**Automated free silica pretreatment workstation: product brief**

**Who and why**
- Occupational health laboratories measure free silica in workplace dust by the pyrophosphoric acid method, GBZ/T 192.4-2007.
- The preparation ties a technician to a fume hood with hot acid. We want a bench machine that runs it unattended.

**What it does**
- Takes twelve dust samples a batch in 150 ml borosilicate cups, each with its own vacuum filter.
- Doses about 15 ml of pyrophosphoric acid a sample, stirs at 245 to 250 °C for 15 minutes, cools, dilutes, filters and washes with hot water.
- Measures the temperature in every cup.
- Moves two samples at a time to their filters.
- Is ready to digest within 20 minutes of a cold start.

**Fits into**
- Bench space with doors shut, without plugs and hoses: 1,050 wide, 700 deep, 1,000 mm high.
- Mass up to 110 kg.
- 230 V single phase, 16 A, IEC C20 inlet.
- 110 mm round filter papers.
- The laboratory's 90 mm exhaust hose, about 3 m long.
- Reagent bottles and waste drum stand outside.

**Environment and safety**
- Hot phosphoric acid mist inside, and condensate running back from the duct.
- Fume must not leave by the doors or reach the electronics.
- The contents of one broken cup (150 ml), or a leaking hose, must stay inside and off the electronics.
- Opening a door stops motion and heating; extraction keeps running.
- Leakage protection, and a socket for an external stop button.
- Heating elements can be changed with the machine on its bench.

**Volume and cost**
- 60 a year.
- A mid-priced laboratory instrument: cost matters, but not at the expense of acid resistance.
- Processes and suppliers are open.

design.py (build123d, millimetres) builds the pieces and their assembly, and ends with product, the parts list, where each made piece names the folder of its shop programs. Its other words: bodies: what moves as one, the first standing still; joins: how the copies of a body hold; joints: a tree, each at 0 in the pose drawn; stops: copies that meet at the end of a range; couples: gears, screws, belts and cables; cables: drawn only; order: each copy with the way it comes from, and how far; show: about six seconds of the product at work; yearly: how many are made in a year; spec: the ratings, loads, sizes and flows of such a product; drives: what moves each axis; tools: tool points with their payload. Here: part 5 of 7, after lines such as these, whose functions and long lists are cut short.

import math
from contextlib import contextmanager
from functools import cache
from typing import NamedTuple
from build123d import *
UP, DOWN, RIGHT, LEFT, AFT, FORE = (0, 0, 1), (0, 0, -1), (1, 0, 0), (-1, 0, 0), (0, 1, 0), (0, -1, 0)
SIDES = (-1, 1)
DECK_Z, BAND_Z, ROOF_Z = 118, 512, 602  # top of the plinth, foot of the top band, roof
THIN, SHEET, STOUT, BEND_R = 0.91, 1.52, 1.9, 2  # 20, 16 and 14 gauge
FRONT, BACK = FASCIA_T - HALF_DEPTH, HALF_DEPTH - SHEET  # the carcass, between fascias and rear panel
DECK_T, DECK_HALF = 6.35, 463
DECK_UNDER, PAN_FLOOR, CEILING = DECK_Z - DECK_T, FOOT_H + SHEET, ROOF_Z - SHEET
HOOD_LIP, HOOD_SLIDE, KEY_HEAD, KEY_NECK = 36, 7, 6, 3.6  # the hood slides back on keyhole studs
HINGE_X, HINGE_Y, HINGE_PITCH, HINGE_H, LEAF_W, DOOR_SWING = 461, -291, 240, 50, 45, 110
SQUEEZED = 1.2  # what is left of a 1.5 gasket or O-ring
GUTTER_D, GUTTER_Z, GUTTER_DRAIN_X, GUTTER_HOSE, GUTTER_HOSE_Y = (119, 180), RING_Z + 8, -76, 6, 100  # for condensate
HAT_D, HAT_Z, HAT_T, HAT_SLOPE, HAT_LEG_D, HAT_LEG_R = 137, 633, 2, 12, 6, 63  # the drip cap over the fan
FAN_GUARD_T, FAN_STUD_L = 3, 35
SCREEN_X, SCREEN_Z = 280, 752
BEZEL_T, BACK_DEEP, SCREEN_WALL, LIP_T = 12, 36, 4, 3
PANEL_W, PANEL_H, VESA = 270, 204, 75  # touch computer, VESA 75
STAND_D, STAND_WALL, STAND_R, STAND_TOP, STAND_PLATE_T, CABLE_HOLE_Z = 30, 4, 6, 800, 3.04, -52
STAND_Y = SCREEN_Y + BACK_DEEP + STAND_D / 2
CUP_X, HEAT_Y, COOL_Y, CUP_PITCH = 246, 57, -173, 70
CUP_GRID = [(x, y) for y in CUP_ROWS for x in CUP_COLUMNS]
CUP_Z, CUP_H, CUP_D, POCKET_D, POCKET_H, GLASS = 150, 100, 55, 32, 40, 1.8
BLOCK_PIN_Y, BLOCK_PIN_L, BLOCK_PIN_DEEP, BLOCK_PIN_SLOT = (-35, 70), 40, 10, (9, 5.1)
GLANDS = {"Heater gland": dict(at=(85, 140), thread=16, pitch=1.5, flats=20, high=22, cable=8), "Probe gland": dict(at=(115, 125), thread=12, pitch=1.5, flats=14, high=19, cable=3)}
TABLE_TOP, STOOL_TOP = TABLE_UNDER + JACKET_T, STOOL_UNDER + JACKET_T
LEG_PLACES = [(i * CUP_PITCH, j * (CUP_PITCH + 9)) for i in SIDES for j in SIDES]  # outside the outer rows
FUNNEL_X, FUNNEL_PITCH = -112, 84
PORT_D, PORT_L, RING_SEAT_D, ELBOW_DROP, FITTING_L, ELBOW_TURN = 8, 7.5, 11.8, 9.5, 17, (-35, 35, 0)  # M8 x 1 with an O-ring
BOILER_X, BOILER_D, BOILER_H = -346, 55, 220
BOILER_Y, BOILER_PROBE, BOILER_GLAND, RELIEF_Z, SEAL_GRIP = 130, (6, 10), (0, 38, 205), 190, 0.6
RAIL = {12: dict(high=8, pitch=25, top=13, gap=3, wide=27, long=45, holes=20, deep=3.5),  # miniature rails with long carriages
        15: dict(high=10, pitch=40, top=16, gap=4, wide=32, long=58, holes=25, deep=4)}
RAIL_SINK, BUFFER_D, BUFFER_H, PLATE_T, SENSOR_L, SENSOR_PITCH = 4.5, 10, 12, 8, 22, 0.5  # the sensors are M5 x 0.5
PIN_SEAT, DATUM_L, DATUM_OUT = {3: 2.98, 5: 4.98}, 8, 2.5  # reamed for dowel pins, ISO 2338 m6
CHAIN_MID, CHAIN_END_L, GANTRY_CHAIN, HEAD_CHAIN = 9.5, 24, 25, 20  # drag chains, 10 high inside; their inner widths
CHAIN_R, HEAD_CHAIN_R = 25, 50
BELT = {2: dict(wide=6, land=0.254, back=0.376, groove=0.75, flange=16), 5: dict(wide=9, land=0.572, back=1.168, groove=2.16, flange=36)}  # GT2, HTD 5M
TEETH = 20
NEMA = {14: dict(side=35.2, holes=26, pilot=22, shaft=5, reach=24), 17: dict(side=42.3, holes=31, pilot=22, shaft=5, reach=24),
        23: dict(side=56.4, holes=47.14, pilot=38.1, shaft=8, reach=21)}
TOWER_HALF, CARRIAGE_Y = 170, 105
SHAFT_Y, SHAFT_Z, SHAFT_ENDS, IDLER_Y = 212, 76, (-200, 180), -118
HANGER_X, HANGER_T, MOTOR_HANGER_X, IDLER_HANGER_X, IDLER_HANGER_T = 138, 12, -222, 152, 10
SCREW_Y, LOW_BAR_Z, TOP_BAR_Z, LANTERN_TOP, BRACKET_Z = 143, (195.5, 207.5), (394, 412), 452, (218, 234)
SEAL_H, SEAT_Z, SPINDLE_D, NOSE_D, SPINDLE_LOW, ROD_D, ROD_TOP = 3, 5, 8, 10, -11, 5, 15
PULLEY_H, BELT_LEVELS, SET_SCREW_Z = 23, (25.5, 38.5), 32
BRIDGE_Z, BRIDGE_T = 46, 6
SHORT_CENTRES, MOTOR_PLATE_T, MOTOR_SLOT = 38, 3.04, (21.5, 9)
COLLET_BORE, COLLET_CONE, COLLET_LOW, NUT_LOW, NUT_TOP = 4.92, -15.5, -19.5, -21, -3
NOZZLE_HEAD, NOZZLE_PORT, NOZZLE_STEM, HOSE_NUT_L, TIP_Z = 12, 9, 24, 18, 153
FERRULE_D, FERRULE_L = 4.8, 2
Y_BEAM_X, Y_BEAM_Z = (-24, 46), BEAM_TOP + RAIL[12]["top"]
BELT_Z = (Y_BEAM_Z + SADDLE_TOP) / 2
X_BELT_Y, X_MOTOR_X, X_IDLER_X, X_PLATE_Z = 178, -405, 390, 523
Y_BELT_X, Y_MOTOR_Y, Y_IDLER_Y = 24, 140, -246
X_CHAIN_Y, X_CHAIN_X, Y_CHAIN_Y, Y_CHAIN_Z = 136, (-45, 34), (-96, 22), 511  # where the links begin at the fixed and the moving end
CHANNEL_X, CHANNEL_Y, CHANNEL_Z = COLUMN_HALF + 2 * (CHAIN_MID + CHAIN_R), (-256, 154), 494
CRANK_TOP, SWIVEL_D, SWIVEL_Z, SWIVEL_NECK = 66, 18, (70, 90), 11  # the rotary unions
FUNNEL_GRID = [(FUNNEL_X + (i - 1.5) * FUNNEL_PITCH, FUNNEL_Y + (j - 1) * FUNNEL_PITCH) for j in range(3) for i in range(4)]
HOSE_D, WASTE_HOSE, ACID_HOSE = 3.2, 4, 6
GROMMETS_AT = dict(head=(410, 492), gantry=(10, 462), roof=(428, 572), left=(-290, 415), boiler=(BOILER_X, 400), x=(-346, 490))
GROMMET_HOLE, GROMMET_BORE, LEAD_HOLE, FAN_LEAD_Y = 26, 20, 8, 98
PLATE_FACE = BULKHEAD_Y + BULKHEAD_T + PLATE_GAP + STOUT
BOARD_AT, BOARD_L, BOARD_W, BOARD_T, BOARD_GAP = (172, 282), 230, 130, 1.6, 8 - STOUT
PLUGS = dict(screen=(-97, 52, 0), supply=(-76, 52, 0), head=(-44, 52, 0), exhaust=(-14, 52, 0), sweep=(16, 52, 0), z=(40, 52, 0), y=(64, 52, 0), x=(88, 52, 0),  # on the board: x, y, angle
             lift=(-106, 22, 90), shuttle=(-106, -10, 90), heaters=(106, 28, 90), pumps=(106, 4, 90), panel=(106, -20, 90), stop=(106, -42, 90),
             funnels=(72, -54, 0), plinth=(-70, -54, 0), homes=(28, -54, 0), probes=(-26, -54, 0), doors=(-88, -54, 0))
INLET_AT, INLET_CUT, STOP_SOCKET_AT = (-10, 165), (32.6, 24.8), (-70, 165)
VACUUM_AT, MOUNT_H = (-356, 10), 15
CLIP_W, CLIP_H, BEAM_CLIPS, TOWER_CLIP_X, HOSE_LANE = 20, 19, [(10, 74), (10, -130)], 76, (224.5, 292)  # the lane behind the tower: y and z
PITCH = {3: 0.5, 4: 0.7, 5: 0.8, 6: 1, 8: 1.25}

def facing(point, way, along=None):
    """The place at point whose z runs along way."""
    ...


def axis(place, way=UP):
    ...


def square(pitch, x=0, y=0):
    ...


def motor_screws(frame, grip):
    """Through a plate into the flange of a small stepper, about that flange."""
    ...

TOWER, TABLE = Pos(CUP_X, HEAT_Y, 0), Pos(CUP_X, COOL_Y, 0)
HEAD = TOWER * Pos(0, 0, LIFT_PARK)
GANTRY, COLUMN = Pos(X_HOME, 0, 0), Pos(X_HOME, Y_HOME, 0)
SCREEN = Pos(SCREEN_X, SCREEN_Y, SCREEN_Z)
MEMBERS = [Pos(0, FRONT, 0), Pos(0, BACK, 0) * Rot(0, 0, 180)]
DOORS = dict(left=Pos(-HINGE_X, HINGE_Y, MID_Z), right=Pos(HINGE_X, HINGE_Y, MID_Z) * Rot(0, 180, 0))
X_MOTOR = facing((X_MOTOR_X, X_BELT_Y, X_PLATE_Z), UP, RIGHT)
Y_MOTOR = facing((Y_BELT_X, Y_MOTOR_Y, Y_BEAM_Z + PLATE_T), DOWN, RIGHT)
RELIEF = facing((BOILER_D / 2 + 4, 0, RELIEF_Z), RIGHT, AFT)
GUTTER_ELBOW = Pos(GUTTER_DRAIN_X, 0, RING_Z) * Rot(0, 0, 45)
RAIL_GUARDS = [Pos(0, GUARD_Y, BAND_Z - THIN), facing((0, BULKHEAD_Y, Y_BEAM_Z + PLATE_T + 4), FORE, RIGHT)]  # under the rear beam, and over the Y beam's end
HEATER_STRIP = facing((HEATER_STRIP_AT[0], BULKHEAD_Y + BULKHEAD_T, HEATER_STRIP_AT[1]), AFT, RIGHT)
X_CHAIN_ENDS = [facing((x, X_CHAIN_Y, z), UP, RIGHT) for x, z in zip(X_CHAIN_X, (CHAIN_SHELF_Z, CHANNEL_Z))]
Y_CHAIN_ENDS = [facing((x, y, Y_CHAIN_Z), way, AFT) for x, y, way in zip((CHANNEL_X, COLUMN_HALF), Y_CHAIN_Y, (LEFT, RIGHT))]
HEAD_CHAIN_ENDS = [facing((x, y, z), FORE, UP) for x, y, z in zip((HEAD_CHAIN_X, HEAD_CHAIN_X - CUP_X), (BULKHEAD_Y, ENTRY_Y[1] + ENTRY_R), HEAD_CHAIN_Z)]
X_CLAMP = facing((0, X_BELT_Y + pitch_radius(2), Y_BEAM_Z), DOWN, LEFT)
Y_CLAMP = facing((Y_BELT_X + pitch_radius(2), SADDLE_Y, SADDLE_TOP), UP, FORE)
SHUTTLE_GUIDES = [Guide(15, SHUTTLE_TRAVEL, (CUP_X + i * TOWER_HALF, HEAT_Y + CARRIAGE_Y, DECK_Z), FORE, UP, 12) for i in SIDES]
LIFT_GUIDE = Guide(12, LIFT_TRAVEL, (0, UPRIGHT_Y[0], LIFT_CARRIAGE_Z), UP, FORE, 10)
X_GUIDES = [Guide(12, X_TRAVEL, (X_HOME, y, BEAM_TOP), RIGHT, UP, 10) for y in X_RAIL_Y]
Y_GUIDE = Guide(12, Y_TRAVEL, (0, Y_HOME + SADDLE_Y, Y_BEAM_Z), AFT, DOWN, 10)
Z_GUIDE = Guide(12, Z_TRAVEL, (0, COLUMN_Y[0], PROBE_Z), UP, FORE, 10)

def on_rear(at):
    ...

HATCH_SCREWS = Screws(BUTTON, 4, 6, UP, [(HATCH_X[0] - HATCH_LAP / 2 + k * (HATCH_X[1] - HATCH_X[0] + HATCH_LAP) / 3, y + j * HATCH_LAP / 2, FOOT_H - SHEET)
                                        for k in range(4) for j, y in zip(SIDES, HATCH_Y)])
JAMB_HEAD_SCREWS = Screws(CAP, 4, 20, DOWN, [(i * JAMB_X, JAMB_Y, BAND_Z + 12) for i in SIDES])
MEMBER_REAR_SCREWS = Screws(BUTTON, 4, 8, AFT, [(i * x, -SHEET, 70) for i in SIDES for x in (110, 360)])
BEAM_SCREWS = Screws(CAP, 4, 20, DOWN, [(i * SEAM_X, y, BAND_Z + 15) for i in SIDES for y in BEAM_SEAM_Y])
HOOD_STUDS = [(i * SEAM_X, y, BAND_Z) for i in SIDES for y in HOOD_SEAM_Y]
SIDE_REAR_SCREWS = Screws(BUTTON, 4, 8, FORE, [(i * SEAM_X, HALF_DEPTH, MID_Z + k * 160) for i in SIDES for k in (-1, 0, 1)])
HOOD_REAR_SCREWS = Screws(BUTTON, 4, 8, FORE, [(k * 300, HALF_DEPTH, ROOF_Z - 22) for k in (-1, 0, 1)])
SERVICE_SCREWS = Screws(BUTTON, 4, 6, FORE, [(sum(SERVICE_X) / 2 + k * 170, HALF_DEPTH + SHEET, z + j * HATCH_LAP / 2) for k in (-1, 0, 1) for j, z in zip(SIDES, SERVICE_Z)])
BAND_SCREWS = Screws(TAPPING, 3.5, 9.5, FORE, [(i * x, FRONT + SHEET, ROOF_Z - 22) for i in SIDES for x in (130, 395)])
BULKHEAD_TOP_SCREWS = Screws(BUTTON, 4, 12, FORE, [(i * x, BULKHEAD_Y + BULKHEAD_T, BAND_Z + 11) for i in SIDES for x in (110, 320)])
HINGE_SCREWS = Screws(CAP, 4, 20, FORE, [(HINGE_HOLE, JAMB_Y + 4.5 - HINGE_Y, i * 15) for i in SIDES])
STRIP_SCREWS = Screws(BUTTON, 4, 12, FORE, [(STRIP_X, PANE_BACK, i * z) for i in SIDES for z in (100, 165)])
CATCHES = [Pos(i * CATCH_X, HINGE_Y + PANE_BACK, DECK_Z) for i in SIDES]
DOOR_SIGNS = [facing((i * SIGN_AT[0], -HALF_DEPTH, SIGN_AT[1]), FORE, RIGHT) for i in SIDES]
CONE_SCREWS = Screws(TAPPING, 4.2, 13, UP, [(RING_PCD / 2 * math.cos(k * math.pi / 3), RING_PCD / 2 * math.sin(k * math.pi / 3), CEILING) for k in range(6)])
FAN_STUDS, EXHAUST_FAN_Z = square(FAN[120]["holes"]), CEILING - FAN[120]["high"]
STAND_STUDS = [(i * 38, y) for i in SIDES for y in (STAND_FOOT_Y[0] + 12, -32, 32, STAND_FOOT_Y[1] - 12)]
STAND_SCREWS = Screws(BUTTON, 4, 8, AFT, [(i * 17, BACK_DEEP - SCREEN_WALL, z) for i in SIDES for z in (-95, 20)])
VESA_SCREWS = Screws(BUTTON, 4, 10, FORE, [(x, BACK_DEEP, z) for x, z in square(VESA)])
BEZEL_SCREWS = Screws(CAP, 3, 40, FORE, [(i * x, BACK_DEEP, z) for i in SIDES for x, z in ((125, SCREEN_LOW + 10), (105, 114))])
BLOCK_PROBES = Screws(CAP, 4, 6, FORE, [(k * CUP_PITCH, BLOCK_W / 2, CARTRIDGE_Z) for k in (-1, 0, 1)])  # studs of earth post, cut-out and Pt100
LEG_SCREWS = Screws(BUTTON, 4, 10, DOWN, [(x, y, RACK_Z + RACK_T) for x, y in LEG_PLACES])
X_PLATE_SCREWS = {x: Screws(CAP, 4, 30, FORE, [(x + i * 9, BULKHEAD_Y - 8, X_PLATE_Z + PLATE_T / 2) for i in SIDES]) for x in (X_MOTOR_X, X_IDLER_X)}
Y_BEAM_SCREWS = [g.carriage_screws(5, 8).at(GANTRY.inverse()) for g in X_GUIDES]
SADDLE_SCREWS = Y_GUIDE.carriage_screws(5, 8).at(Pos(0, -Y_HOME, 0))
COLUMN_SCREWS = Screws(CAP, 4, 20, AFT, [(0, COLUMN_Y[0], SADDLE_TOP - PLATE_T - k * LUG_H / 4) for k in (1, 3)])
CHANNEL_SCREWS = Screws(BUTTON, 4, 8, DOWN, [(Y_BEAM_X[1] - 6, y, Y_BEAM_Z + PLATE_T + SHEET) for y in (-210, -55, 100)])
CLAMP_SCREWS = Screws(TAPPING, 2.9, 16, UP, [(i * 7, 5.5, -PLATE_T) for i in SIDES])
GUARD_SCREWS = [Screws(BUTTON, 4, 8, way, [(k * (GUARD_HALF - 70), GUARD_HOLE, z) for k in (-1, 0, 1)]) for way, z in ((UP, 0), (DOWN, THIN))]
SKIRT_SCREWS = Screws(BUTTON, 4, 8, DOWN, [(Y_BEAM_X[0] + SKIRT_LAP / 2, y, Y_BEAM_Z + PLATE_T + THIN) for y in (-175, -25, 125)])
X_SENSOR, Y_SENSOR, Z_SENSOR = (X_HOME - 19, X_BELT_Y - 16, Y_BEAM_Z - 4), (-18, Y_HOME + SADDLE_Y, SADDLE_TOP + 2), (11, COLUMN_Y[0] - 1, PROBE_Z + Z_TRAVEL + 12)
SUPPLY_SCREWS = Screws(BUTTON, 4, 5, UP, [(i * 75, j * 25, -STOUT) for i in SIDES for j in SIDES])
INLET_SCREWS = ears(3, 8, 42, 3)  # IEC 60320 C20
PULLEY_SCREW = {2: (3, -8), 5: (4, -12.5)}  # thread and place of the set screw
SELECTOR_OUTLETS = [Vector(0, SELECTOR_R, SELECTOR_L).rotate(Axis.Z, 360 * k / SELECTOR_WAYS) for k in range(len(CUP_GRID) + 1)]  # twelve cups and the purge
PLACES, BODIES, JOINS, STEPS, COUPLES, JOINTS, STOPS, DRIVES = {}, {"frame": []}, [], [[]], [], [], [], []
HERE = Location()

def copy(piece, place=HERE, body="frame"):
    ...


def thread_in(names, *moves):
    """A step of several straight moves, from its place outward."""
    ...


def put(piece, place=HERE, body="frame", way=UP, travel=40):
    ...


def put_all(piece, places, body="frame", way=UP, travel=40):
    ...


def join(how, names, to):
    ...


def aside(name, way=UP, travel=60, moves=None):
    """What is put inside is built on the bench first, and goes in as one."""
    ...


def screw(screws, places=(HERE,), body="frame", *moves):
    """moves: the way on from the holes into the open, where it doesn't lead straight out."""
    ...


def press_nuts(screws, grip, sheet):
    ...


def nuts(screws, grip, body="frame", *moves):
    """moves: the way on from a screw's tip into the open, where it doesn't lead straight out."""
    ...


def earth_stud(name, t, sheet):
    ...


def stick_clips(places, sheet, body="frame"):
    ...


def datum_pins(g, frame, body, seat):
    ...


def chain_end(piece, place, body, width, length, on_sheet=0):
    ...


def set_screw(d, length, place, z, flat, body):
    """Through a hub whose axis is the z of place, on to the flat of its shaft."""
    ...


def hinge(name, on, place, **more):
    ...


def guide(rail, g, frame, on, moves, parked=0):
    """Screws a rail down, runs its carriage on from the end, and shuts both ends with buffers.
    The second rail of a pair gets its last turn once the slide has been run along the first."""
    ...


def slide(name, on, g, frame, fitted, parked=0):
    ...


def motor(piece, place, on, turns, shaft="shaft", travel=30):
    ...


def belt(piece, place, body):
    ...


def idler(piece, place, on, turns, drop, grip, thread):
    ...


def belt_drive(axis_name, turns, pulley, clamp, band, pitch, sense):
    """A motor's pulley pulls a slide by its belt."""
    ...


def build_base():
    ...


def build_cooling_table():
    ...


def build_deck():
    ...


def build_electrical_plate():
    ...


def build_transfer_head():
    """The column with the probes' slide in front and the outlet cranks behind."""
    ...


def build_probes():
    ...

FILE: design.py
def build_gantry():
    with aside("gantry", travel=300):
        datum_pins(X_GUIDES[1], HERE, "frame", put("Rear beam"))
        put("Rail guard", RAIL_GUARDS[0], way=DOWN)
        screw(GUARD_SCREWS[0], RAIL_GUARDS[:1])
        put("X motor plate", way=FORE)
        put("X idler plate", way=FORE)
        for screws in X_PLATE_SCREWS.values():
            screw(screws)
        case, shaft = motor("X motor", X_MOTOR, "frame", "x motor")
        screw(motor_screws(17, PLATE_T), [X_MOTOR])
        place = Pos(X_MOTOR_X, X_BELT_Y, BELT_Z)
        x_pulley = put("Gantry pulley", place, "x motor")
        set_screw(3, 5, place, PULLEY_SCREW[2][1], 2, "x motor")
        wheel = idler("X idler", Pos(X_IDLER_X, X_BELT_Y, BELT_Z), "frame", "x idler", X_IDLER_DROP, PLATE_T, 5)
        x_belt = belt("X belt", place, "frame")
        COUPLES.append({"follows": "x idler", "drive": "x motor", "between": [wheel, x_pulley], "belt": x_belt})
        DRIVES.append({"joint": "transfer x", "by": [case, shaft], "rated": 26, "peak": 80, "speed": 150})
        put("Home sensor", facing(X_SENSOR, UP), travel=30)
        slide("transfer x", "frame", X_GUIDES[1], HERE, guide("X rail", X_GUIDES[1], HERE, "frame", "transfer x"))
        with aside("y beam", travel=30):
            beam = put("Y beam", GANTRY, "transfer x")
            stick_clips([GANTRY * Pos(x, y, Y_BEAM_Z + PLATE_T) for x, y in BEAM_CLIPS], beam, "transfer x")
            datum_pins(Y_GUIDE, GANTRY, "transfer x", beam)
            slide("transfer y", "transfer x", Y_GUIDE, GANTRY, guide("Y rail", Y_GUIDE, GANTRY, "transfer x", "transfer y"))
            case, shaft = motor("Y motor", GANTRY * Y_MOTOR, "transfer x", "y motor")
            screw(motor_screws(17, PLATE_T), [GANTRY * Y_MOTOR], "transfer x")
            place = GANTRY * Pos(Y_BELT_X, Y_MOTOR_Y, BELT_Z) * Rot(0, 0, 180)
            y_pulley = put("Gantry pulley", place, "y motor", DOWN)
            set_screw(3, 5, place, PULLEY_SCREW[2][1], 2, "y motor")
            wheel = idler("Y idler", GANTRY * facing((Y_BELT_X, Y_IDLER_Y, BELT_Z), DOWN), "transfer x", "y idler", Y_IDLER_DROP, PLATE_T, 5)
            y_belt = belt("Y belt", GANTRY * facing((Y_BELT_X, Y_IDLER_Y, BELT_Z), UP, AFT), "transfer x")
            COUPLES.append({"follows": "y idler", "drive": "y motor", "between": [wheel, y_pulley], "belt": y_belt})
            DRIVES.append({"joint": "transfer y", "by": [case, shaft], "rated": 26, "peak": 60, "speed": 150})
            put("Home sensor", GANTRY * facing(Y_SENSOR, DOWN), "transfer x", travel=30)
            x_clamp = put("Belt clamp", GANTRY * X_CLAMP, "transfer x", DOWN)
            screw(CLAMP_SCREWS, [GANTRY * X_CLAMP], "transfer x")
            with aside("saddle", DOWN, 30):
                put("Saddle", COLUMN, "transfer y")
                y_clamp = put("Belt clamp", COLUMN * Y_CLAMP, "transfer y")
                screw(CLAMP_SCREWS, [COLUMN * Y_CLAMP], "transfer y")
            screw(SADDLE_SCREWS, [COLUMN], "transfer y")
            with aside("transfer head", DOWN, 30):
                build_transfer_head()
            screw(COLUMN_SCREWS, [COLUMN], "transfer y")
            build_probes()
            with aside("chain channel", RIGHT):
                put("Chain channel", GANTRY, "transfer x")
                for piece, end in (("X chain moving end", X_CHAIN_ENDS[1]), ("Y chain fixed end", Y_CHAIN_ENDS[0])):
                    chain_end(piece, GANTRY * end, "transfer x", GANTRY_CHAIN, 8, on_sheet=SHEET)
            screw(CHANNEL_SCREWS, [GANTRY], "transfer x")
            put("Beam skirt", GANTRY, "transfer x", UP, 50)
            screw(SKIRT_SCREWS, [GANTRY], "transfer x")
        screw(Y_BEAM_SCREWS[1], [GANTRY], "transfer x")
        with aside("front beam", FORE):
            put("Front beam")
            guide("X rail", X_GUIDES[0], HERE, "frame", "transfer x")
        screw(Y_BEAM_SCREWS[0], [GANTRY], "transfer x")
    screw(BEAM_SCREWS)
    screw(JAMB_HEAD_SCREWS)
    screw(BULKHEAD_TOP_SCREWS)
    put("Rail guard", RAIL_GUARDS[1], way=FORE, travel=20)
    screw(GUARD_SCREWS[1], RAIL_GUARDS[1:])
    belt_drive("transfer x", "x motor", x_pulley, x_clamp, x_belt, 2, -1)
    belt_drive("transfer y", "y motor", y_pulley, y_clamp, y_belt, 2, -1)


def build_hood():
    """It drops into the side panels' keyholes and slides back; the rear panel's top screws lock it there."""
    with aside("hood", moves=[(0, -HOOD_SLIDE, 0), (0, 0, 120)]):
        hood = put("Hood")
        join("press", put_all("Keyhole stud", [Pos(p) for p in HOOD_STUDS], travel=8), hood)
        press_nuts(HOOD_REAR_SCREWS, 2 * SHEET, hood)
        join("press", put_all("Fan stud", [facing((x, y, ROOF_Z), DOWN) for x, y in FAN_STUDS]), hood)
        join("press", put_all("Press stud", [facing((SCREEN_X + x, STAND_Y + y, ROOF_Z), DOWN) for x, y in STAND_STUDS], travel=15), hood)
        earth_stud("hood", SHEET, hood)
        stick_clips([facing((x, FAN_LEAD_Y + 2, CEILING), DOWN, AFT) for x in (120, 350)], hood)
        stick_clips([facing((x, GUTTER_HOSE_Y, CEILING), DOWN, AFT) for x in (-220, -380)], hood)
        put("Top fascia", way=FORE)
        screw(BAND_SCREWS)
        put("Exhaust gasket")
        with aside("exhaust"):
            ring = put("Exhaust ring")
            legs = put_all("Cap leg", [Rot(0, 0, 120 * k) * Pos(HAT_LEG_R, 0, 0) for k in range(3)])
            join("weld", legs, ring)
            join("weld", legs, put("Drip cap"))
            cone = put("Exhaust cone", travel=60)
            join("weld", [put("Exhaust neck"), ring], cone)  # hot-gas welds, on a centring mandrel
        screw(CONE_SCREWS)
        put("O-ring", GUTTER_ELBOW * Pos(0, 0, SQUEEZED / 2), way=DOWN, travel=8)
        put("Gutter elbow", GUTTER_ELBOW, way=DOWN, travel=PORT_L + 8)
        put("Exhaust fan", Pos(0, 0, EXHAUST_FAN_Z), way=DOWN)
        put("Fan guard", Pos(0, 0, EXHAUST_FAN_Z - FAN_GUARD_T), way=DOWN)
        put_all("Nut M4", [facing((x, y, EXHAUST_FAN_Z - FAN_GUARD_T), DOWN) for x, y in FAN_STUDS], way=DOWN, travel=12)
        with aside("stand", DOWN, STAND_TOP - CEILING + 5):
            tube = put("Stand tube")
            join("weld", [put("Stand flange", way=DOWN, travel=10)], tube)  # TIG, from below
        put_all("Nut M4", [facing((SCREEN_X + x, STAND_Y + y, CEILING - STAND_PLATE_T), DOWN) for x, y in STAND_STUDS], way=DOWN, travel=12)
        join("press", [put("Tube plug", Pos(SCREEN_X, STAND_Y, STAND_TOP), travel=16), put("Tube bung", Pos(SCREEN_X, STAND_Y, ROOF_Z + 5), way=DOWN, travel=35)], tube)
        put("Screen back", SCREEN, way=FORE)
        screw(STAND_SCREWS, [SCREEN])
        put("Touch computer", SCREEN, way=FORE, travel=60)
        screw(VESA_SCREWS, [SCREEN])
        with aside("bezel", FORE):
            bezel = put("Screen bezel", SCREEN)
            join("press", put_all("Insert", [SCREEN * facing((x, 0, z), AFT) for x, y, z in BEZEL_SCREWS.seats], way=AFT, travel=8), bezel)
        screw(BEZEL_SCREWS, [SCREEN])


def build_rear_panel():
    with aside("rear panel", AFT):
        panel = put("Rear panel")
        earth_stud("rear", SHEET, panel)
        put("Mains inlet", on_rear(INLET_AT), way=AFT)
        screw(INLET_SCREWS, [on_rear(INLET_AT)])
        nuts(INLET_SCREWS.at(on_rear(INLET_AT)), 3 + SHEET)
        press_nuts(SERVICE_SCREWS, 2 * SHEET, panel)
        socket = put("Stop socket", on_rear(STOP_SOCKET_AT), way=AFT, travel=20)
        put("Panel nut", facing((STOP_SOCKET_AT[0], BACK, STOP_SOCKET_AT[1]), FORE), way=FORE, travel=25)
    screw(SIDE_REAR_SCREWS)
    screw(HOOD_REAR_SCREWS)
    screw(MEMBER_REAR_SCREWS, MEMBERS[1:])
    with aside("service cover", AFT):
        earth_stud("service", SHEET, put("Service cover"))
    screw(SERVICE_SCREWS)
    join("press", [put("Stop plug", on_rear(STOP_SOCKET_AT), way=AFT, travel=15)], socket)  # plug and socket


def load_glassware():
    for k, (x, y) in enumerate(FUNNEL_GRID):
        funnel, paper = [thread_in([copy(piece, Pos(x, y, 0))], (0, 0, 95), (0, FRONT - 60 - y, 0))[0] for piece in ("Funnel", "Filter paper")]
        join("press", [funnel], f"Funnel seal-{k + 1}")
        join("rests", [paper], funnel)
    with aside("rack", travel=45):
        plate = put("Rack plate", TABLE)
        legs = put_all("Rack leg", [TABLE * Pos(x, y, TABLE_TOP) for x, y in LEG_PLACES], way=DOWN)
        screw(LEG_SCREWS, [TABLE])
        join("rests", put_all("Cup", [TABLE * Pos(x, y, 0) for x, y in CUP_GRID], travel=CUP_H), plate)
    join("rests", legs, "Cooling table-1")


def hang_doors(hinges):
    """The panes stand on 1.5 mm shims on the plinth, flush with its sides, and are bonded to the hinges there, so that no screw shows."""
    for (side, place), catch, sign, k in zip(DOORS.items(), CATCHES, DOOR_SIGNS, (1, 2)):
        door = f"{side} door"
        with aside(door, FORE):
            pane = put("Door pane", place, door)
            put("Handle strip", place, door, FORE)
            screw(STRIP_SCREWS, [place], door)
            strike = put("Strike", catch, door, AFT)
            join("glue", [put("Door sign", sign, door, FORE)], pane)  # self-adhesive
        join("glue", [strike] + [moving for moving, fixed in hinges[side]], pane)  # structural acrylic adhesive
        hinge(door, "frame", place * Rot(180, 0, 0), range=[0, DOOR_SWING], holds_by="hand")  # shut, it is held by the catch's magnet
        STOPS.extend([{"joint": door, "at": 0, "between": [strike, f"Door catch-{k}"]}, {"joint": door, "at": DOOR_SWING, "between": hinges[side][0]}])


SHUTTLE_IDLER_DROP, X_IDLER_DROP, Y_IDLER_DROP = TOWER_HALF - IDLER_HANGER_X - IDLER_HANGER_T, BELT_Z - X_PLATE_Z - PLATE_T, Y_BEAM_Z - BELT_Z


def build():
    build_base()
    hinges = build_deck()
    build_cooling_table()
    build_electrical_plate()
    build_gantry()
    build_hood()
    build_rear_panel()
    put("Floor cover", way=DOWN, travel=15)
    screw(HATCH_SCREWS)
    load_glassware()
    hang_doors(hinges)


build()


# ======================================================== The product

ALUMINIUM, WHITE, WHITE_PP, STAINLESS, GROUND = "aluminium 6061-T6", "#ececec paint", "#f2f2f2 plastic", "stainless steel", "ground steel"
Z_DRIVE = "lead screw stepper motor 17 x 40, 0.42 N m, 1.7 A, Tr8 x 2, 175 long, epoxy-coated, IP54"
LIFT_DRIVE = "lead screw Tr12 x 2 with flanged bronze nut, ends machined"
STIRRING_MOTOR = "planetary gear motor 32 mm, 24 V 12 W, 300 rpm, 0.22 N m, D shaft 6 x 30"
SLIP_RING = "capsule slip ring 13 mm, 3 gold contacts, M10 x 1, with a rigid PEEK tail and a 2.5 mm three-pole socket"
ROTARY_UNION = "rotary union, one passage 2.2, PEEK with a sprung PTFE seal and stainless ball bearings, 5 bar, 0.02 N m, ports M6 and 5 compression"
PUMP = "peristaltic pump, six rollers, stepper motor with built-in driver, 24 V 10 W, RS-485, 150 ml/min, 2 bar, compression ports {:g}"
CHAIN = "drag chain 10 x {}, R{}, {} long, with its two end brackets"
HINGE = "stop hinge 50 x 45, stainless, 110 degrees, for bonded panes"


def male(d, start, end, pitch=None):
    return {"male": True, "d": d, "pitch": pitch or PITCH[d], "from": list(start), "to": list(end)}


def female(d, start, end, pitch=None):
    return {**male(d, start, end, pitch), "male": False}


def hose_port(mouth):
    return female(6, mouth, Vector(mouth) - (0, 0, NOZZLE_PORT - 1.5))


def made(material=ALUMINIUM, finish="aluminium", **more):
    return {"material": material, "finish": finish, **more}


def bought(name, material, finish, grams, threads=()):
    return {"bought": name, "material": material, "finish": finish, "grams": grams, **({"threads": list(threads)} if threads else {})}


def bearing_entry(size):
    """S608-2RS and S688-2RS: stainless, with a rubbing seal on each side."""
    return {"bought": f"BEARING {size}", "material": "stainless steel 420", "finish": STAINLESS}


def rail_entry(g):
    return bought(f"profile rail and carriage miniature {g.size}, long, stainless, {g.length} long", "stainless steel 420", GROUND, round({12: 0.65, 15: 1.06}[g.size] * g.length))


def carriage_entry(g):
    s = RAIL[g.size]
    return {**rail_entry(g), "grams": {12: 54, 15: 92}[g.size], "threads": [female(3, (x, y, s["top"]), (x, y, s["top"] - s["deep"])) for x, y in square(s["holes"])]}


def stepper_entry(name, frame, grams):
    return bought(name, "laminated steel", "black paint", grams, [female(3, (x, y, 0), (x, y, -4.5)) for x, y in square(NEMA[frame]["holes"]) if frame < 23])


def pulley_entry(name, grams, bore, hub, d, z):
    return bought(name, "aluminium", "aluminium", grams, [female(d, (0, -bore / 2, z), (0, -hub, z))])


def belt_entry(pitch, centres):
    length = round(2 * centres + TEETH * pitch)
    name = f"timing belt round-tooth {pitch} mm, {BELT[pitch]['wide']} wide, {length} long"
    return {**bought(name, "rubber", "black rubber", round({2: 0.0074, 5: 0.031}[pitch] * length, 1)), "flexible": True}


BACK_THREADS = [female(4, (i * 14, 0, 0), (i * 14, 0, 6)) for i in SIDES]
PIECES = {
    "Base pan": made("steel DC01", WHITE),
    "Floor cover": made("aluminium 5052-H32"),
    "Cross member": made("steel DC01", WHITE),
    "Plinth fascia": made("ABS", WHITE),
    "Top fascia": made("ABS", WHITE),
    "Deck": made("aluminium 5052-H32", "grey paint"),
    "Side panel": made("steel DC01", WHITE),
    "Hood": made("steel DC01", WHITE),
    "Bulkhead": made("aluminium 5052-H32", WHITE),
    "Rear panel": made("aluminium 5052-H32", WHITE),
    "Electrical plate": made("galvanised steel DX51D", "zinc steel"),
    "Controller board": made("FR4", "green plastic"),
    "Door pane": made("acrylic", "#38373c plastic"),
    "Handle strip": made(ALUMINIUM, WHITE),
    "Exhaust cone": made("PP", WHITE_PP),
    "Exhaust neck": made("PP", WHITE_PP),
    "Exhaust ring": made("PP", WHITE_PP),
    "Drip cap": made("PP", WHITE_PP),
    "Cap leg": made("PP", WHITE_PP),
    "Exhaust gasket": made("rubber EPDM", "black rubber"),
    "Screen bezel": made("ABS", WHITE),
    "Screen back": made("ABS", WHITE),
    "Stand tube": made("mild steel S235", WHITE),
    "Stand flange": made("mild steel S235", WHITE),
    "Heater stool": made("stainless steel 304", STAINLESS),
    "Gap tray": made("PP", WHITE_PP),
    "Heater jacket": made("stainless steel 304", STAINLESS),
    "Cooling table": made("stainless steel 304", STAINLESS),
    "Table rim": made("stainless steel 304", STAINLESS),
    "Rack plate": made("stainless steel 316", "dark grey paint"),
    "Rack leg": made("stainless steel 316", STAINLESS),
    "Funnel plate": made("PP", WHITE_PP),
    "Funnel rail": made("PP", WHITE_PP),
    "Rinse trough": made("PP", WHITE_PP),
    "Shaft hanger": made(),
    "Motor hanger": made(),
    "Idler hanger": made(),
    "Belt plate": made(),
    "Shuttle foot": made(),
    "Upright": made(),
    "Low bar": made(),
    "Top bar": made(),
    "Lantern": made(),
    "Nut bracket": made(),
    "Cross plate": made(),
    "Row bar": made(),
    "Row bridge": made(),
    "Front beam": made(),
    "Rear beam": made(),
    "X motor plate": made(),
    "X idler plate": made(),
    "Y beam": made(),
    "Saddle": made(),
    "Column": made(),
    "Z shelf": made(),
    "Probe bar": made(),
    "Sweep bar": made(),
    "Sweep bridge": made(),
    "Door post": made(),
    "Cross shaft": made("stainless steel 316", STAINLESS),
    "Drive tab": made("stainless steel 316", STAINLESS),
    "Left lifting plate": made("stainless steel 316", STAINLESS),
    "Right lifting plate": made("stainless steel 316", STAINLESS),
    "Bearing spacer": made("stainless steel 316", STAINLESS),
    "Outlet crank": made("stainless steel 316", STAINLESS),
    "Spindle": made("stainless steel 316", STAINLESS, threads=[male(NOSE_D, (0, 0, SPINDLE_LOW), (0, 0, NUT_TOP + 2), 1)]),
    "Collet": made("PTFE", WHITE_PP),
    "Collet nut": made("stainless steel 316", STAINLESS, threads=[female(NOSE_D, (0, 0, NUT_TOP), (0, 0, SPINDLE_LOW), 1)]),
    "Nozzle": made("PPSU", "#d9b877 plastic", threads=[male(6, (0, 0, -2), (0, 0, -10)), hose_port((0, 0, NOZZLE_HEAD))]),
    "Belt clamp": made("PA12", "dark grey plastic"),
    "Service cover": made("aluminium 5052-H32", WHITE),
    "Union plate": made("PP", WHITE_PP),
    "Union well": made("PP", WHITE_PP),
    "Drip tray": made("PP", WHITE_PP),
    "Wash well": made("PP", WHITE_PP),
    "Fume shield": made("PTFE", WHITE_PP),
    "Head cover": made("aluminium 5052-H32", WHITE),
    "Chain bracket": made("aluminium 5052-H32", WHITE),
    "Rail guard": made("aluminium 5052-H32", WHITE),
    "Beam skirt": made("aluminium 5052-H32", WHITE),
    "Union arm": made("stainless steel 316", STAINLESS),
    "Motor plate": made("aluminium 5052-H32"),
    "Chain shelf": made("aluminium 5052-H32"),
    "Chain channel": made("aluminium 5052-H32"),
    "Hose guide": made("PP", WHITE_PP),
    "Datum pin": {"bought": f"ISO2338 3x{DATUM_L}", "finish": STAINLESS},
    "Block pin": {"bought": f"ISO2338 5x{BLOCK_PIN_L}", "finish": STAINLESS},
    "Keyhole stud": bought("self-clinching keyhole stud, head 6, for 1.5 mm sheet", "stainless steel", STAINLESS, 0.8),
    "Disc spring": {**bought("disc spring DIN 2093 A, 10 x 5.2 x 0.5, 325 N, 17-7 PH for 350 C", "stainless steel", STAINLESS, 0.2), "flexible": True},
    "Hot disc spring": {**bought("disc spring DIN 2093 A, 8 x 4.2 x 0.4, 210 N, 17-7 PH for 350 C", "stainless steel", STAINLESS, 0.1), "flexible": True},
    "Press nut": {"bought": "CLINCH M4"},
    "Press stud": {"bought": "STUD M4x10"},
    "Fan stud": {"bought": f"STUD M4x{FAN_STUD_L}", "finish": STAINLESS},
    "Standoff": {"bought": "STANDOFF M3x8"},
    "Washer M5": {"bought": "ISO7089 M5", "finish": STAINLESS},
    "O-ring": {"bought": "ORING 8x1.5", "material": "rubber FKM"},
    "Insert": {"bought": "INSERT M3x4"},
    "Nut M3": {"bought": "ISO4032 M3", "finish": STAINLESS},
    "Nut M4": {"bought": "ISO4032 M4", "finish": STAINLESS},
    "Nut M5": {"bought": "ISO4032 M5", "finish": STAINLESS},
    "Nut M6": {"bought": "ISO4032 M6", "finish": STAINLESS},
    "Nut M8": {"bought": "ISO4032 M8", "finish": STAINLESS},
    "Lock nut": {"bought": "ISO4035 M8x1", "finish": STAINLESS},
    "Panel nut": {"bought": "ISO4035 M10x1", "finish": STAINLESS},
    "Set screw M3x5": {"bought": "ISO4026 M3x5", "finish": STAINLESS},
    "Set screw M3x6": {"bought": "ISO4026 M3x6", "finish": STAINLESS},
    "Set screw M3x8": {"bought": "ISO4026 M3x8", "finish": STAINLESS},
    "Set screw M4x5": {"bought": "ISO4026 M4x5", "finish": STAINLESS},
    "Bearing 608 inner ring": bearing_entry(608),
    "Bearing 608 outer ring": bearing_entry(608),
    "Bearing 688 inner ring": bearing_entry(688),
    "Bearing 688 outer ring": bearing_entry(688),
    "Shuttle rail": rail_entry(SHUTTLE_GUIDES[0]),
    "Shuttle carriage": carriage_entry(SHUTTLE_GUIDES[0]),
    "Lift rail": rail_entry(LIFT_GUIDE),
    "Lift carriage": carriage_entry(LIFT_GUIDE),
    "X rail": rail_entry(X_GUIDES[0]),
    "X carriage": carriage_entry(X_GUIDES[0]),
    "Y rail": rail_entry(Y_GUIDE),
    "Y carriage": carriage_entry(Y_GUIDE),
    "Z rail": rail_entry(Z_GUIDE),
    "Z carriage": carriage_entry(Z_GUIDE),
    "Buffer": bought("rubber buffer 10 x 12 with stud M3 x 5", "rubber", "black rubber", 1.5, [male(3, (0, 0, 0), (0, 0, -5))]),
    "Foot": bought("rubber foot with stud 28 x 26, M8 x 14, 35 kg", "rubber", "black rubber", 34, [male(8, (0, 0, 0), (0, 0, -14))]),
    "Rubber mount": bought("rubber buffer mount 15 x 15 M4, stud and tapped hole", "rubber", "black rubber", 7, [male(4, (0, 0, 0), (0, 0, -6)), female(4, (0, 0, MOUNT_H), (0, 0, MOUNT_H - 6))]),
    "Shuttle motor": stepper_entry("NEMA stepper motor 23, 56 x 56, D shaft 8, 1.2 N m, 2.8 A", 23, 690),
    "Shuttle motor shaft": bought("NEMA stepper motor 23, 56 x 56, D shaft 8, 1.2 N m, 2.8 A", "stainless steel 303", GROUND, 10),
    "Lift motor": stepper_entry("NEMA stepper motor 23, 56 x 56, D shaft 8, 1.2 N m, 2.8 A, epoxy-coated, IP54", 23, 690),
    "Lift motor shaft": bought("NEMA stepper motor 23, 56 x 56, D shaft 8, 1.2 N m, 2.8 A, epoxy-coated, IP54", "stainless steel 303", GROUND, 10),
    "X motor": stepper_entry("NEMA stepper motor 17, 42 x 48, D shaft 5, 0.55 N m, 1.7 A, epoxy-coated, IP54", 17, 350),
    "X motor shaft": bought("NEMA stepper motor 17, 42 x 48, D shaft 5, 0.55 N m, 1.7 A, epoxy-coated, IP54", "stainless steel 303", GROUND, 5),
    "Y motor": stepper_entry("NEMA stepper motor 17, 42 x 40, D shaft 5, 0.42 N m, 1.7 A, epoxy-coated, IP54", 17, 276),
    "Y motor shaft": bought("NEMA stepper motor 17, 42 x 40, D shaft 5, 0.42 N m, 1.7 A, epoxy-coated, IP54", "stainless steel 303", GROUND, 5),
    "Sweep motor": stepper_entry("NEMA stepper motor 14, 35 x 34, D shaft 5, 0.18 N m, 0.8 A, epoxy-coated, IP54", 14, 170),
    "Sweep motor shaft": bought("NEMA stepper motor 14, 35 x 34, D shaft 5, 0.18 N m, 0.8 A, epoxy-coated, IP54", "stainless steel 303", GROUND, 5),
    "Z motor": stepper_entry(Z_DRIVE, 17, 276),
    "Z motor screw": bought(Z_DRIVE, "stainless steel 304", GROUND, 58),
    "Z nut": bought(Z_DRIVE, "brass", "brass", 12),
    "Lift screw": bought(LIFT_DRIVE, "stainless steel 304", GROUND, 160, [male(8, (0, 0, TOP_BAR_Z[1]), (0, 0, TOP_BAR_Z[1] + 6), 1)]),
    "Lift nut": bought(LIFT_DRIVE, "bronze", "brass", 68),
    "Shuttle coupling": bought("clamp coupling 20 x 25, bores 8 and 8, 2 N m", "aluminium", "aluminium", 17),
    "Lift coupling": bought("clamp coupling 20 x 25, bores 6 and 8, 2 N m", "aluminium", "aluminium", 18),
    "Shuttle pulley": pulley_entry("timing pulley HTD 5M, 20 teeth, 9 mm belt, bore 8", 32, 8, 9, *PULLEY_SCREW[5]),
    "Gantry pulley": pulley_entry("timing pulley GT2, 20 teeth, for 6 mm belt, bore 5, one set screw", 6, 5, 8, *PULLEY_SCREW[2]),
    "Spindle pulley": pulley_entry("twin timing pulley GT2, 20 teeth, 6 mm belts, bore 8", 7, 8, 8, 3, SET_SCREW_Z),
    "Stirring motor pulley": pulley_entry("twin timing pulley GT2, 20 teeth, 6 mm belts, bore 6", 7, 6, 8, 3, SET_SCREW_Z),
    "Sweep motor pulley": pulley_entry("twin timing pulley GT2, 20 teeth, 6 mm belts, bore 5", 7, 5, 8, 3, SET_SCREW_Z),
    "Shuttle idler wheel": bought("idler pulley HTD 5M, 20 teeth, ball bearings, on a stud M6", "aluminium", "aluminium", 26),
    "Shuttle idler stud": bought("idler pulley HTD 5M, 20 teeth, ball bearings, on a stud M6", "stainless steel", STAINLESS, 9, [male(6, (0, 0, -SHUTTLE_IDLER_DROP), (0, 0, -SHUTTLE_IDLER_DROP - IDLER_HANGER_T - 6))]),
    "X idler wheel": bought("idler pulley GT2, 20 teeth, ball bearings, on a long stud M5", "aluminium", "aluminium", 5),
    "X idler stud": bought("idler pulley GT2, 20 teeth, ball bearings, on a long stud M5", "stainless steel", STAINLESS, 4, [male(5, (0, 0, -X_IDLER_DROP), (0, 0, -X_IDLER_DROP - PLATE_T - 6))]),
    "Y idler wheel": bought("idler pulley GT2, 20 teeth, ball bearings, on a stud M5", "aluminium", "aluminium", 5),
    "Y idler stud": bought("idler pulley GT2, 20 teeth, ball bearings, on a stud M5", "stainless steel", STAINLESS, 4, [male(5, (0, 0, -Y_IDLER_DROP), (0, 0, -Y_IDLER_DROP - PLATE_T - 6))]),
    "Shuttle belt": belt_entry(5, SHAFT_Y - IDLER_Y),
    "X belt": belt_entry(2, X_IDLER_X - X_MOTOR_X),
    "Y belt": belt_entry(2, Y_MOTOR_Y - Y_IDLER_Y),
    "Short stirrer belt": belt_entry(2, SHORT_CENTRES),
    "Long stirrer belt": belt_entry(2, CUP_PITCH),
    "Sweep belt": belt_entry(2, FUNNEL_PITCH / 2),
    "Stirring motor": bought(STIRRING_MOTOR, "steel", "zinc steel", 195, [female(3, (i * 13, 0, 0), (i * 13, 0, -6)) for i in SIDES]),
    "Stirring motor shaft": bought(STIRRING_MOTOR, "steel", GROUND, 10),
    "Lip seal": bought("FKM lip seal 10 x 16 x 3", "rubber FKM", "brown rubber", 0.8),
    "Slip ring case": bought(SLIP_RING, "plastic", "black plastic", 6, [male(10, (0, 0, BRIDGE_Z), (0, 0, BRIDGE_Z + BRIDGE_T), 1)]),
    "Slip ring rotor": bought(SLIP_RING, "plastic", "black plastic", 2),
    "Slip ring tail": bought(SLIP_RING, "PEEK", "#b9a88c plastic", 1),
    "Rotary union case": bought(ROTARY_UNION, "PEEK", "#b9a88c plastic", 12, [male(10, (0, 0, SWIVEL_Z[1]), (0, 0, SWIVEL_Z[1] + SWIVEL_NECK), 1), hose_port((0, 0, SWIVEL_Z[1] + SWIVEL_NECK))]),
    "Rotary union rotor": bought(ROTARY_UNION, "PEEK", "#b9a88c plastic", 4),
    "Union spacer": bought("aluminium round spacer M4 x 38, plain, outside 9", "aluminium", "aluminium", 5),
    "Stirring rod": bought("borosilicate stirring rod 5 x 124, shank ground h9, with a sealed-in Pt100 and a 2.5 mm three-pole plug", "glass", "clear", 7),
    "Bridge spacer": bought("aluminium round spacer M4 x 26, plain, outside 9", "aluminium", "aluminium", 3.5),
    "Plate spacer": bought("aluminium round spacer M4 x 5, plain, outside 9", "aluminium", "aluminium", 0.7),
    "Ceramic spacer": bought("steatite spacer 12 x 6.5 x 25", "ceramic", "white ceramic", 6),
    "Terminal spacer": bought("steatite spacer 10 x 4.5 x 15", "ceramic", "white ceramic", 2.5),
    **{piece: bought(f"cable gland M{g['thread']} x {g['pitch']:g}, IP68, stainless with silicone seals, for {g['cable']:g} mm cable", "stainless steel", STAINLESS, grams,
                     [male(g["thread"], (0, 0, 0), (0, 0, -DECK_T), g["pitch"])]) for (piece, g), grams in zip(GLANDS.items(), (28, 14))},
    "Heating block": bought("graphite digestion block 250 x 180 x 42, twelve wells 33 x 35, isostatic, sealed with glassy carbon", "graphite", "#3a3a3c paint", 2480,
                            [female(4, p, Vector(p) - (0, 7, 0)) for p in BLOCK_PROBES.seats]),
    "Ceramic terminal block": bought("steatite terminal block, 6 poles, 16 A 400 V, 350 C", "ceramic", "white ceramic", 60),
    "Spill pan": bought("drawn instrument tray 265 x 185 x 20, stainless 316", "stainless steel 316", STAINLESS, 315),
    "Cartridge heater": bought("cartridge heater 10 x 240 with a sealed end and right-angle leads, 230 V 800 W", "stainless steel", STAINLESS, 98),
    "Heater cut-out": bought("two-pole ceramic bimetal thermal cut-out, 320 C, opens when hot, 16 A, stud M4, four nickel tails in glass fibre", "ceramic", "white ceramic", 8, [male(4, (0, 0, 0), (0, 0, -6))]),
    "Pt100 probe": bought("Pt100 screw-in probe M4, class A, 400 C, sheathed lead", "stainless steel", STAINLESS, 4, [male(4, (0, 0, 0), (0, 0, -6))]),
    "Earth post": bought("earth terminal post M4, nickel, crimped, 400 C", "brass", "nickel", 4, [male(4, (0, 0, 0), (0, 0, -6))]),
    "Lagging": bought("ceramic fibre board, 1260 C, cut to a tray 270 x 200 x 58", "ceramic fibre", "white ceramic", 350),
    "Lagging plug": bought("ceramic fibre board, 1260 C, cut to a grooved strip 180 x 44 x 10", "ceramic fibre", "white ceramic", 24),
    "Cooling fan": bought("axial fan 60 x 60 x 15, potted, 24 V 1 W, 25 m3/h", "PBT", "black plastic", 45),
    "Exhaust fan": bought("axial fan 120 x 120 x 25, polypropylene, potted, 24 V 8 W, 185 m3/h, tacho output", "PP", "black plastic", 160),
    "Fan guard": bought("finger guard 120, polypropylene", "PP", "black plastic", 12),
    "Cup": bought("borosilicate digestion cup 55 x 100, 150 ml", "glass", "clear", 66),
    "Funnel": bought("borosilicate vacuum funnel, double wall, 60 degrees, for 110 paper", "glass", "clear", 42),
    "Filter paper": {**bought("slow quantitative filter paper 110", "paper", "white paper", 0.9), "prop": True},
    "Funnel seal": bought("silicone filter bung 16.6 x 9.4 x 12", "silicone", "red rubber", 1.7),
    "Swivel elbow": bought("swivel elbow, M8 x 1, compression port 4, PVDF and FKM", "PVDF", WHITE_PP, 4, [male(PORT_D, (0, 0, 0), (0, 0, PORT_L), 1)]),
    "Gutter elbow": bought("swivel elbow, M8 x 1, compression port 6, PVDF and FKM", "PVDF", WHITE_PP, 5, [male(PORT_D, (0, 0, 0), (0, 0, PORT_L), 1)]),
    "Funnel valve block": bought("manifold of twelve 2/2 solenoid valves, PVDF and FKM, 24 V 3 W each, thirteen compression ports 4", "PVDF", "black plastic", 850),
    "Waste valve": bought("3/2 solenoid valve, PVDF and FKM, 24 V 3 W, compression ports 4", "PVDF", "black plastic", 95),
    "Relief valve": bought("pressure relief valve 1.5 bar, 100 C, M8 x 1, compression port 4, PVDF", "PVDF", WHITE_PP, 10, [male(PORT_D, (0, 0, 0), (0, 0, -PORT_L), 1)]),
    "Spray tee": bought("three-port manifold, PTFE, ports 1/4-28 with nuts and ferrules 3.2", "PTFE", WHITE_PP, 32),
    "Air pump": bought("diaphragm air pump with two outlets, 24 V 3 W, 0.3 l/min each, ports 3.2", "PPS", "black plastic", 60),
    "Spray nozzle": bought("full-cone spray nozzle, 120 degrees, 75 ml/min at 1 bar, M6, compression port 3.2, PVDF", "PVDF", WHITE_PP, 3, [male(6, (0, 0, 0), (0, 0, -10))]),
    "Hose nut": bought("flangeless tube fitting M6 with ferrule, for 3.2 tube, PVDF", "PVDF", WHITE_PP, 1, [male(6, (0, 0, FERRULE_L), (0, 0, NOZZLE_PORT + 2))]),
    "Probe union": bought("reducing compression union 5 to 3.2, nuts 12 and 8 across flats, PVDF", "PVDF", WHITE_PP, 3.5),

    **{f"{name} chain {end} end": bought(CHAIN.format(width, radius, length), "PA6", "dark grey plastic", round(0.07 * length))
       for name, width, radius, length in (("X", GANTRY_CHAIN, CHAIN_R, 520), ("Y", GANTRY_CHAIN, CHAIN_R, 220), ("Head", HEAD_CHAIN, HEAD_CHAIN_R, 430)) for end in ("fixed", "moving")},
    "Panel valve": bought("3/2 solenoid valve, PTFE, 24 V 3 W, ports 1/4-28 with nuts and ferrules 3.2", "PTFE", "black plastic", 85),
    "Pump": bought(PUMP.format(HOSE_D), "PPS", "black plastic", 360),
    "Pump rotor": bought(PUMP.format(HOSE_D), "stainless steel", STAINLESS, 60),
    "Acid pump": bought(PUMP.format(ACID_HOSE), "PPS", "black plastic", 360),
    "Acid pump rotor": bought(PUMP.format(ACID_HOSE), "stainless steel", STAINLESS, 60),
    "Holding coil": bought("PFA holding coil 30 ml on a spool", "PFA", WHITE_PP, 90),
    "Vacuum trap": bought("vacuum trap 120 ml with float, bracket and pressure sensor, 24 V", "PP", "clear", 140),
    "Water heater": bought("flow water heater 230 V 1000 W with thermostat, thermal cut-out and IP65 terminal box", "stainless steel", STAINLESS, 900,
                           [female(4, (*BOILER_PROBE, BOILER_H), (*BOILER_PROBE, BOILER_H - 8)), female(PORT_D, RELIEF.position, RELIEF.position - (PORT_L + 2, 0, 0), 1)]),
    "Vacuum pump": bought("chemical-duty PTFE diaphragm vacuum pump, sealed motor, 24 V 30 W, 12 l/min, compression ports 4", "aluminium", "black paint", 950),
    "Dosing valve": bought("14-way rotary selector valve, one way blanked, head 64, M6 ports on a circle of 52, inlets 6 and 3.2, PCTFE, 24 V 12 W, RS-485", "aluminium", "black paint", 420,
                           [*BACK_THREADS, *map(hose_port, SELECTOR_OUTLETS)]),
    "Pt100 module": bought("12-channel Pt100 input module in a sealed junction box with ten through terminals, 24 V 1 W, RS-485", "ABS", "grey plastic", 55, BACK_THREADS),
    "Probe tube": bought("rigid PFA tube 5 x 3, 156 long", "PFA", WHITE_PP, 4),
    "Drain fitting": bought("compression fitting 4, M8 x 1, PVDF", "PVDF", WHITE_PP, 3, [male(PORT_D, (0, 0, 0), (0, 0, -PORT_L), 1)]),
    **{piece: bought(f"bulkhead compression union {hose:g}, M10x1, PVDF", "PVDF", WHITE_PP, 4, [male(10, (0, 0, 0), (0, 0, -12), 1)])
       for piece, hose in (("Reagent union", HOSE_D), ("Hose union", WASTE_HOSE), ("Acid union", ACID_HOSE))},
    "Home sensor": bought("diffuse optical sensor M5 x 0.5, range 5 mm, IP67, 24 V, NPN", "stainless steel", STAINLESS, 4, [male(5, (0, 0, 0), (0, 0, -SENSOR_L), SENSOR_PITCH)]),
    "Grommet": bought("rubber grommet 20 x 26, for 3 mm sheet", "rubber EPDM", "black rubber", 2.5),
    "Deck grommet": bought("rubber grommet 20 x 26, for 6 mm plate", "rubber EPDM", "black rubber", 3.5),
    "Lead grommet": bought("silicone grommet 5 x 8, for 6 mm plate", "silicone", "black rubber", 0.5),
    "Cable clip": bought("self-adhesive cable clip 20 x 17", "PA6", "black plastic", 2),
    "Fixed leaf": bought(HINGE, "stainless steel", STAINLESS, 70, [female(4, (x, 4, z), (x, 0, z)) for x, y, z in HINGE_SCREWS.seats]),
    "Moving leaf": bought(HINGE, "stainless steel", STAINLESS, 46),
    "Door catch": bought("magnetic catch 32 x 14 with reed contact, 24 V, 2 kg", "ABS", "black plastic", 11),
    "Strike": bought("steel strike plate 26 x 12", "steel", "black paint", 3),
    "Door sign": bought("self-adhesive sign 120 x 60 x 0.5, ISO 7010 W017 and W023, worded for hot surfaces and hot acid", "plastic", "#f9a800 plastic", 5),
    "Touch computer": bought("12.1 inch touch panel computer, 24 V 25 W, USB, RS-485, VESA 75", "aluminium", "#7f93bd plastic", 1700, [female(4, (x, BACK_DEEP - SCREEN_WALL, z), (x, BACK_DEEP - SCREEN_WALL - 8, z)) for x, z in square(VESA)]),
    "Tube plug": bought("tube plug 60 x 30", "LDPE", WHITE_PP, 9),
    "Tube bung": bought("slit silicone sponge bung 52.6 x 22.6 x 15", "silicone", "black rubber", 8),
    "Stop socket": bought("circular connector M10, 2 pins, panel, 30 V, 3 A", "brass", "nickel", 9, [male(10, (0, 0, 0), (0, 0, -14), 1)]),
    "Stop plug": bought("bridging plug for a circular connector, 2 pins, 30 V, 3 A", "brass", "nickel", 5),
    "Mains inlet": bought("IEC appliance inlet C20, 16 A 250 V, screwed", "PA6", "black plastic", 24),
    "Power supply": bought("enclosed power supply 24 V 350 W, 14.6 A, 215 x 115 x 30", "aluminium", "aluminium", 760, [female(4, (x, y, 0), (x, y, 4)) for x, y, z in SUPPLY_SCREWS.seats]),
    "Stepper driver": bought("boxed stepper driver 20 to 50 V, 0.5 to 4.2 A", "aluminium", "black paint", 230),
    "Solid state relay": bought("solid state relay 25 A, 24 to 380 V AC, control 3 to 32 V DC", "plastic", WHITE_PP, 103),
    "Contactor": bought("two-pole contactor 25 A 250 V, coil 24 V 2 W", "plastic", "black plastic", 95),
    "Breaker": bought("two-pole circuit breaker for overcurrent and leakage, RCBO C16, 16 A 30 mA, 230 V, on DIN rail", "plastic", "light grey plastic", 210),
    "Mains filter": bought("mains filter 16 A 250 V", "steel", "zinc steel", 170),
    "Terminal strip": bought("terminal strip, 6 poles, 25 A 400 V", "plastic", "black plastic", 45),
    "Earth bar": bought("earth terminal bar, 10 ways, 6 mm2", "brass", "brass", 55),
    "Earth lug": bought("ring terminal M4, 2.5 mm2", "copper", "tin", 1.2),
}
for piece, entry in PIECES.items():
    if "bought" not in entry:
        entry["folder"] = piece.lower().replace(" ", "_")


# ======================================================== Cables and hoses, all
# Supply rails
#   230 V, 13 A: inlet > 16 A breaker for leakage and overcurrent > filter > terminal strip > power supply and contactor.
#   Earth: inlet > rear panel and electrical plate > earth bar > sides, hood, bulkhead, deck, base, service cover, power supply and the heaters' terminal strip.
#   230 V behind the contactor: two solid state relays > the heaters' terminal strip > a sheathed three-core silicone cable to each heater.
#     Water heater, 4.4 A: through a grommet of its own into the gland of its terminal box.
#     Block, 7 A: through a sealed gland in the deck to the raised ceramic terminal block under the jacket; from there nickel in glass fibre, 450 C,
#     to earth post, cut-out and two cartridges.
#   24 V, 14.6 A from the power supply: touch computer 1 A, exhaust fan 0.33 A, sensors, stop loop. Each 24 V feed leaves the board through a fuse of 2.5 A or less.
#     Two single cores of 2.5 mm2, red and grey, run from +V and -V to the board's screw terminal and 15 A fuse (plug "supply").
#   24 V drives, 13 A at most, behind the board's two stop relays in series: every motor, pump and valve, the cooling fans and the contactor's coil.
#   5 V, 0.5 A from the board's converter: controller, shift registers, line drivers.
# Drivers and inputs, with the board's plug that each cable starts from
#   Shuttle motor, 2.8 A, and lift motor, set to 0.7 A: a boxed driver each, 4.2 A (plugs "shuttle", "lift"). The lift screw locks itself, so there is no brake.
#   X, Y, Z motor, 1.7 A, and sweep motor, 0.8 A: a 2.2 A driver module each on the board (plugs "x", "y", "z", "sweep").
#   Stirring motors, 0.5 A, 1.4 A stalled: a transistor each; dosing valve and Pt100 module, with its twelve slip rings: RS-485. One cable serves
#     them, by the terminals in the module's box (plug "head").
#   Five pumps, 0.4 A: drivers of their own on RS-485 (plug "pumps"). Valves and air pump, 0.13 A: shift registers (plugs "panel", "funnels").
#   Vacuum pump, 1.3 A, and cooling fans, 0.13 A: a transistor each (plug "plinth").
#   Exhaust fan: always on; a run needs its tacho (plug "exhaust"). Nothing blows in, so the 75 m3/h that it draws through 3 m of hose enter by the gaps.
#   Five home sensors, Pt100 of block and water heater, vacuum sensor: inputs (plugs "homes", "probes").
#   Contactor coil and solid state relays: a transistor each (plug "heaters"). Touch computer: 24 V and RS-485 (plug "screen").
#   Stop loop: the stop button or bridging plug (plug "stop") and both door contacts (plug "doors") lie in series with the coils of all three relays, 50 mA.
#     Any one of them cuts drives, pumps and heaters without the controller, and the exhaust runs on.
#     K1 closes on no load. The controller then charges the rail through K3 and 4.7 ohms, 5 A at most, and closes K2. It reads the loop and the rail
#     behind K1 and behind K2, so each contact is proved open at every door cycle; if one has welded, the other still cuts, and no run starts.
# A black lead is a sheathed cable with all the cores of its unit, and a white one a hose. The two cables to the tower are retractile.
CABLES = []
SHEATH, LIVE, NEUTRAL, EARTH, BRAID, HOSE = "black rubber", "brown plastic", "blue plastic", "green plastic", "white glass fibre", "white plastic"
PLUS, MINUS, FEED_D, FEED_MOUTH = "red plastic", "grey plastic", 3.6, (0, 5, 5.3)  # the 24 V feed, H07V-K 2.5 mm2, and the mouth of the board's terminal from its pin
BEND, LANE_Y, EARTH_Y, FLOOR_Z, HOSE_Y, OVER_HEAD = 4, 286, 291, 38, 166, 482  # bends in diameters; the lanes in rear bay and plinth, before the pump panel and under the head cover
WIDE_BEND = 8  # for the acid hose, which is nowhere bent under R35
SPIRAL_R, SPIRAL_PITCH, SPIRAL_TURNS = 17, 12, 4  # the retractile stretch of the cables to the tower


def lead(d, finish, *corners, bend=BEND):
    """A cable by its corners. A body's name starts a run on that body, and a free loop leads to it."""
    runs, through = [["frame"]], []
    for corner in corners:
        runs.append([corner]) if isinstance(corner, str) else runs[-1].append(Vector(corner))
    for body, *points in (run for run in runs if len(run) > 1):
        legs = [b - a for a, b in zip(points, points[1:])]
        marks = [(points[0], legs[0])]
        for k, (before, after) in enumerate(zip(legs, legs[1:])):
            room = min(before.length * (0.48 if k else 0.96), after.length * (0.48 if k < len(legs) - 2 else 0.96))
            cut = min(room, bend * d * math.tan(math.radians(before.get_angle(after) / 2)))
            marks += [(points[k + 1] - before.normalized() * cut, before), (points[k + 1] + after.normalized() * cut, after)] if cut > 0.1 else []
        through += [[body, [round(v, 2) for v in p], [round(v, 4) for v in way.normalized()]] for p, way in marks + [(points[-1], legs[-1])]]
    CABLES.append({"d": d, "finish": finish, "through": through})


def strand(k, *corners):
    """The k-th of twelve ways that lie side by side along these corners."""
    u, v = (k // 3 - 1, k % 3 - 1) if k < 9 else ((-2, 0), (2, 0), (0, 2))[k - 9]
    return [c if isinstance(c, str) else Vector(c) + Vector(u, v, (u + v + 1) % 3 - 1) * 4.2 for c in corners]


def riser(at, x=0, z=0, high=0):
    """From a terminal of a unit on the electrical plate out to the lane."""
    return [(at[0] + x, PLATE_FACE + high, at[1] + z), (at[0] + x, LANE_Y, at[1] + z)]


def plug(name, pin=0):
    x, z, angle = PLUGS[name]
    return riser(BOARD_AT, -x + (0 if angle else pin), z + (pin if angle else 0), BOARD_GAP + BOARD_T)


def through_bulkhead(name, out_to, back_from=LANE_Y):
    x, z = GROMMETS_AT[name]
    return [(x, back_from, z), (x, out_to, z)]


def spiral(x, y, z):
    """The turns of a retractile cable: it runs forward through this point at their top, winds to the left and leaves downward."""
    square_round = [(-1, 0), (-1, 2), (1, 2), (1, 0)] * SPIRAL_TURNS + [(-1, 0), (-1, 1)]
    return [(x - SPIRAL_PITCH * k / 4, y + SPIRAL_R * j, z - SPIRAL_R * drop) for k, (j, drop) in enumerate(square_round)]


def chain(d, points, way, reach):
    """Loops a harness on from each unit to the next."""
    for a, b in zip(points, points[1:]):
        a, b = Vector(a), Vector(b)
        step_on = (b - a).normalized() * (d / 2)
        lead(d, SHEATH, a + step_on, a + step_on + Vector(way) * reach, b - step_on + Vector(way) * reach, b - step_on)


def points(place, *local):
    return [(place * Pos(*p)).position for p in local]


def pole(strip, k, row, out):
    """Out of a terminal of a six-pole strip."""
    return points(strip, *[(12 * k - 30, 5 * row, z) for z in (12, out)])


def heater_pole(k, row):
    return pole(HEATER_STRIP, k, row, LANE_Y - HEATER_STRIP.position.Y)


class DragChain(NamedTuple):
    """run: how far the links lie straight from the fixed end; corners: the eighths of a turn that are drawn at rest."""
    fixed: Location
    moving: Location
    bodies: tuple
    width: float
    run: float
    radius: float = CHAIN_R
    corners: int = 4

    def lane(self, across, inward, before=0, after=0):
        """From a point before the fixed end's mouth, round the bend, to a point after the moving end's."""
        (start,), (end,) = [points(place, (0, 0, CHAIN_MID)) for place in (self.fixed, self.moving)]
        tail = axis(self.fixed, RIGHT)
        over = (end - start - tail * (end - start).dot(tail)).normalized()
        side = tail.cross(over) * across
        centre, r = start + side + over * self.radius - tail * self.run, (self.radius - inward) / math.cos(math.pi / 8)
        bend = [centre - (over * math.cos(a) + tail * math.sin(a)) * r for a in ((2 * k + 1) * math.pi / 8 for k in range(self.corners))]
        onward = over * math.sin(self.corners * math.pi / 4) - tail * math.cos(self.corners * math.pi / 4)
        start, end = start + side + over * inward, end + side - over * inward
        return [start + tail * before, *bend, bend[-1] + onward * (0.44 * self.radius), self.bodies[1], end - tail, end + tail * after]


X_CHAIN = DragChain(X_CHAIN_ENDS[0], GANTRY * X_CHAIN_ENDS[1], ("frame", "transfer x"), GANTRY_CHAIN, 361)
Y_CHAIN = DragChain(GANTRY * Y_CHAIN_ENDS[0], COLUMN * Y_CHAIN_ENDS[1], ("transfer x", "transfer y"), GANTRY_CHAIN, 133)
HANGING_CHAIN = DragChain(HEAD_CHAIN_ENDS[0], HEAD * HEAD_CHAIN_ENDS[1], ("frame", "lift"), HEAD_CHAIN, 130, HEAD_CHAIN_R, 3)
LANES = [(4.1 * (k % 6 - 2.5), 2.4 * (-1) ** (k // 6)) for k in range(12)]  # in the gantry's chains: across and inward
TURN_Y = 73


def to_beam(k, after):
    return X_CHAIN.lane(*LANES[k], GROMMETS_AT["gantry"][0] - X_CHAIN_X[0], after)


def to_column(k):
    """Through both chains, and on to a point behind the column."""
    way = to_beam(k, CHANNEL_X - CHAIN_MID - X_CHAIN_X[1] - LANES[k][1])
    return [*way, way[-1] - (0, 50, 0), *Y_CHAIN.lane(*LANES[k], 60, TURN_Y - Y_CHAIN_Y[1])]
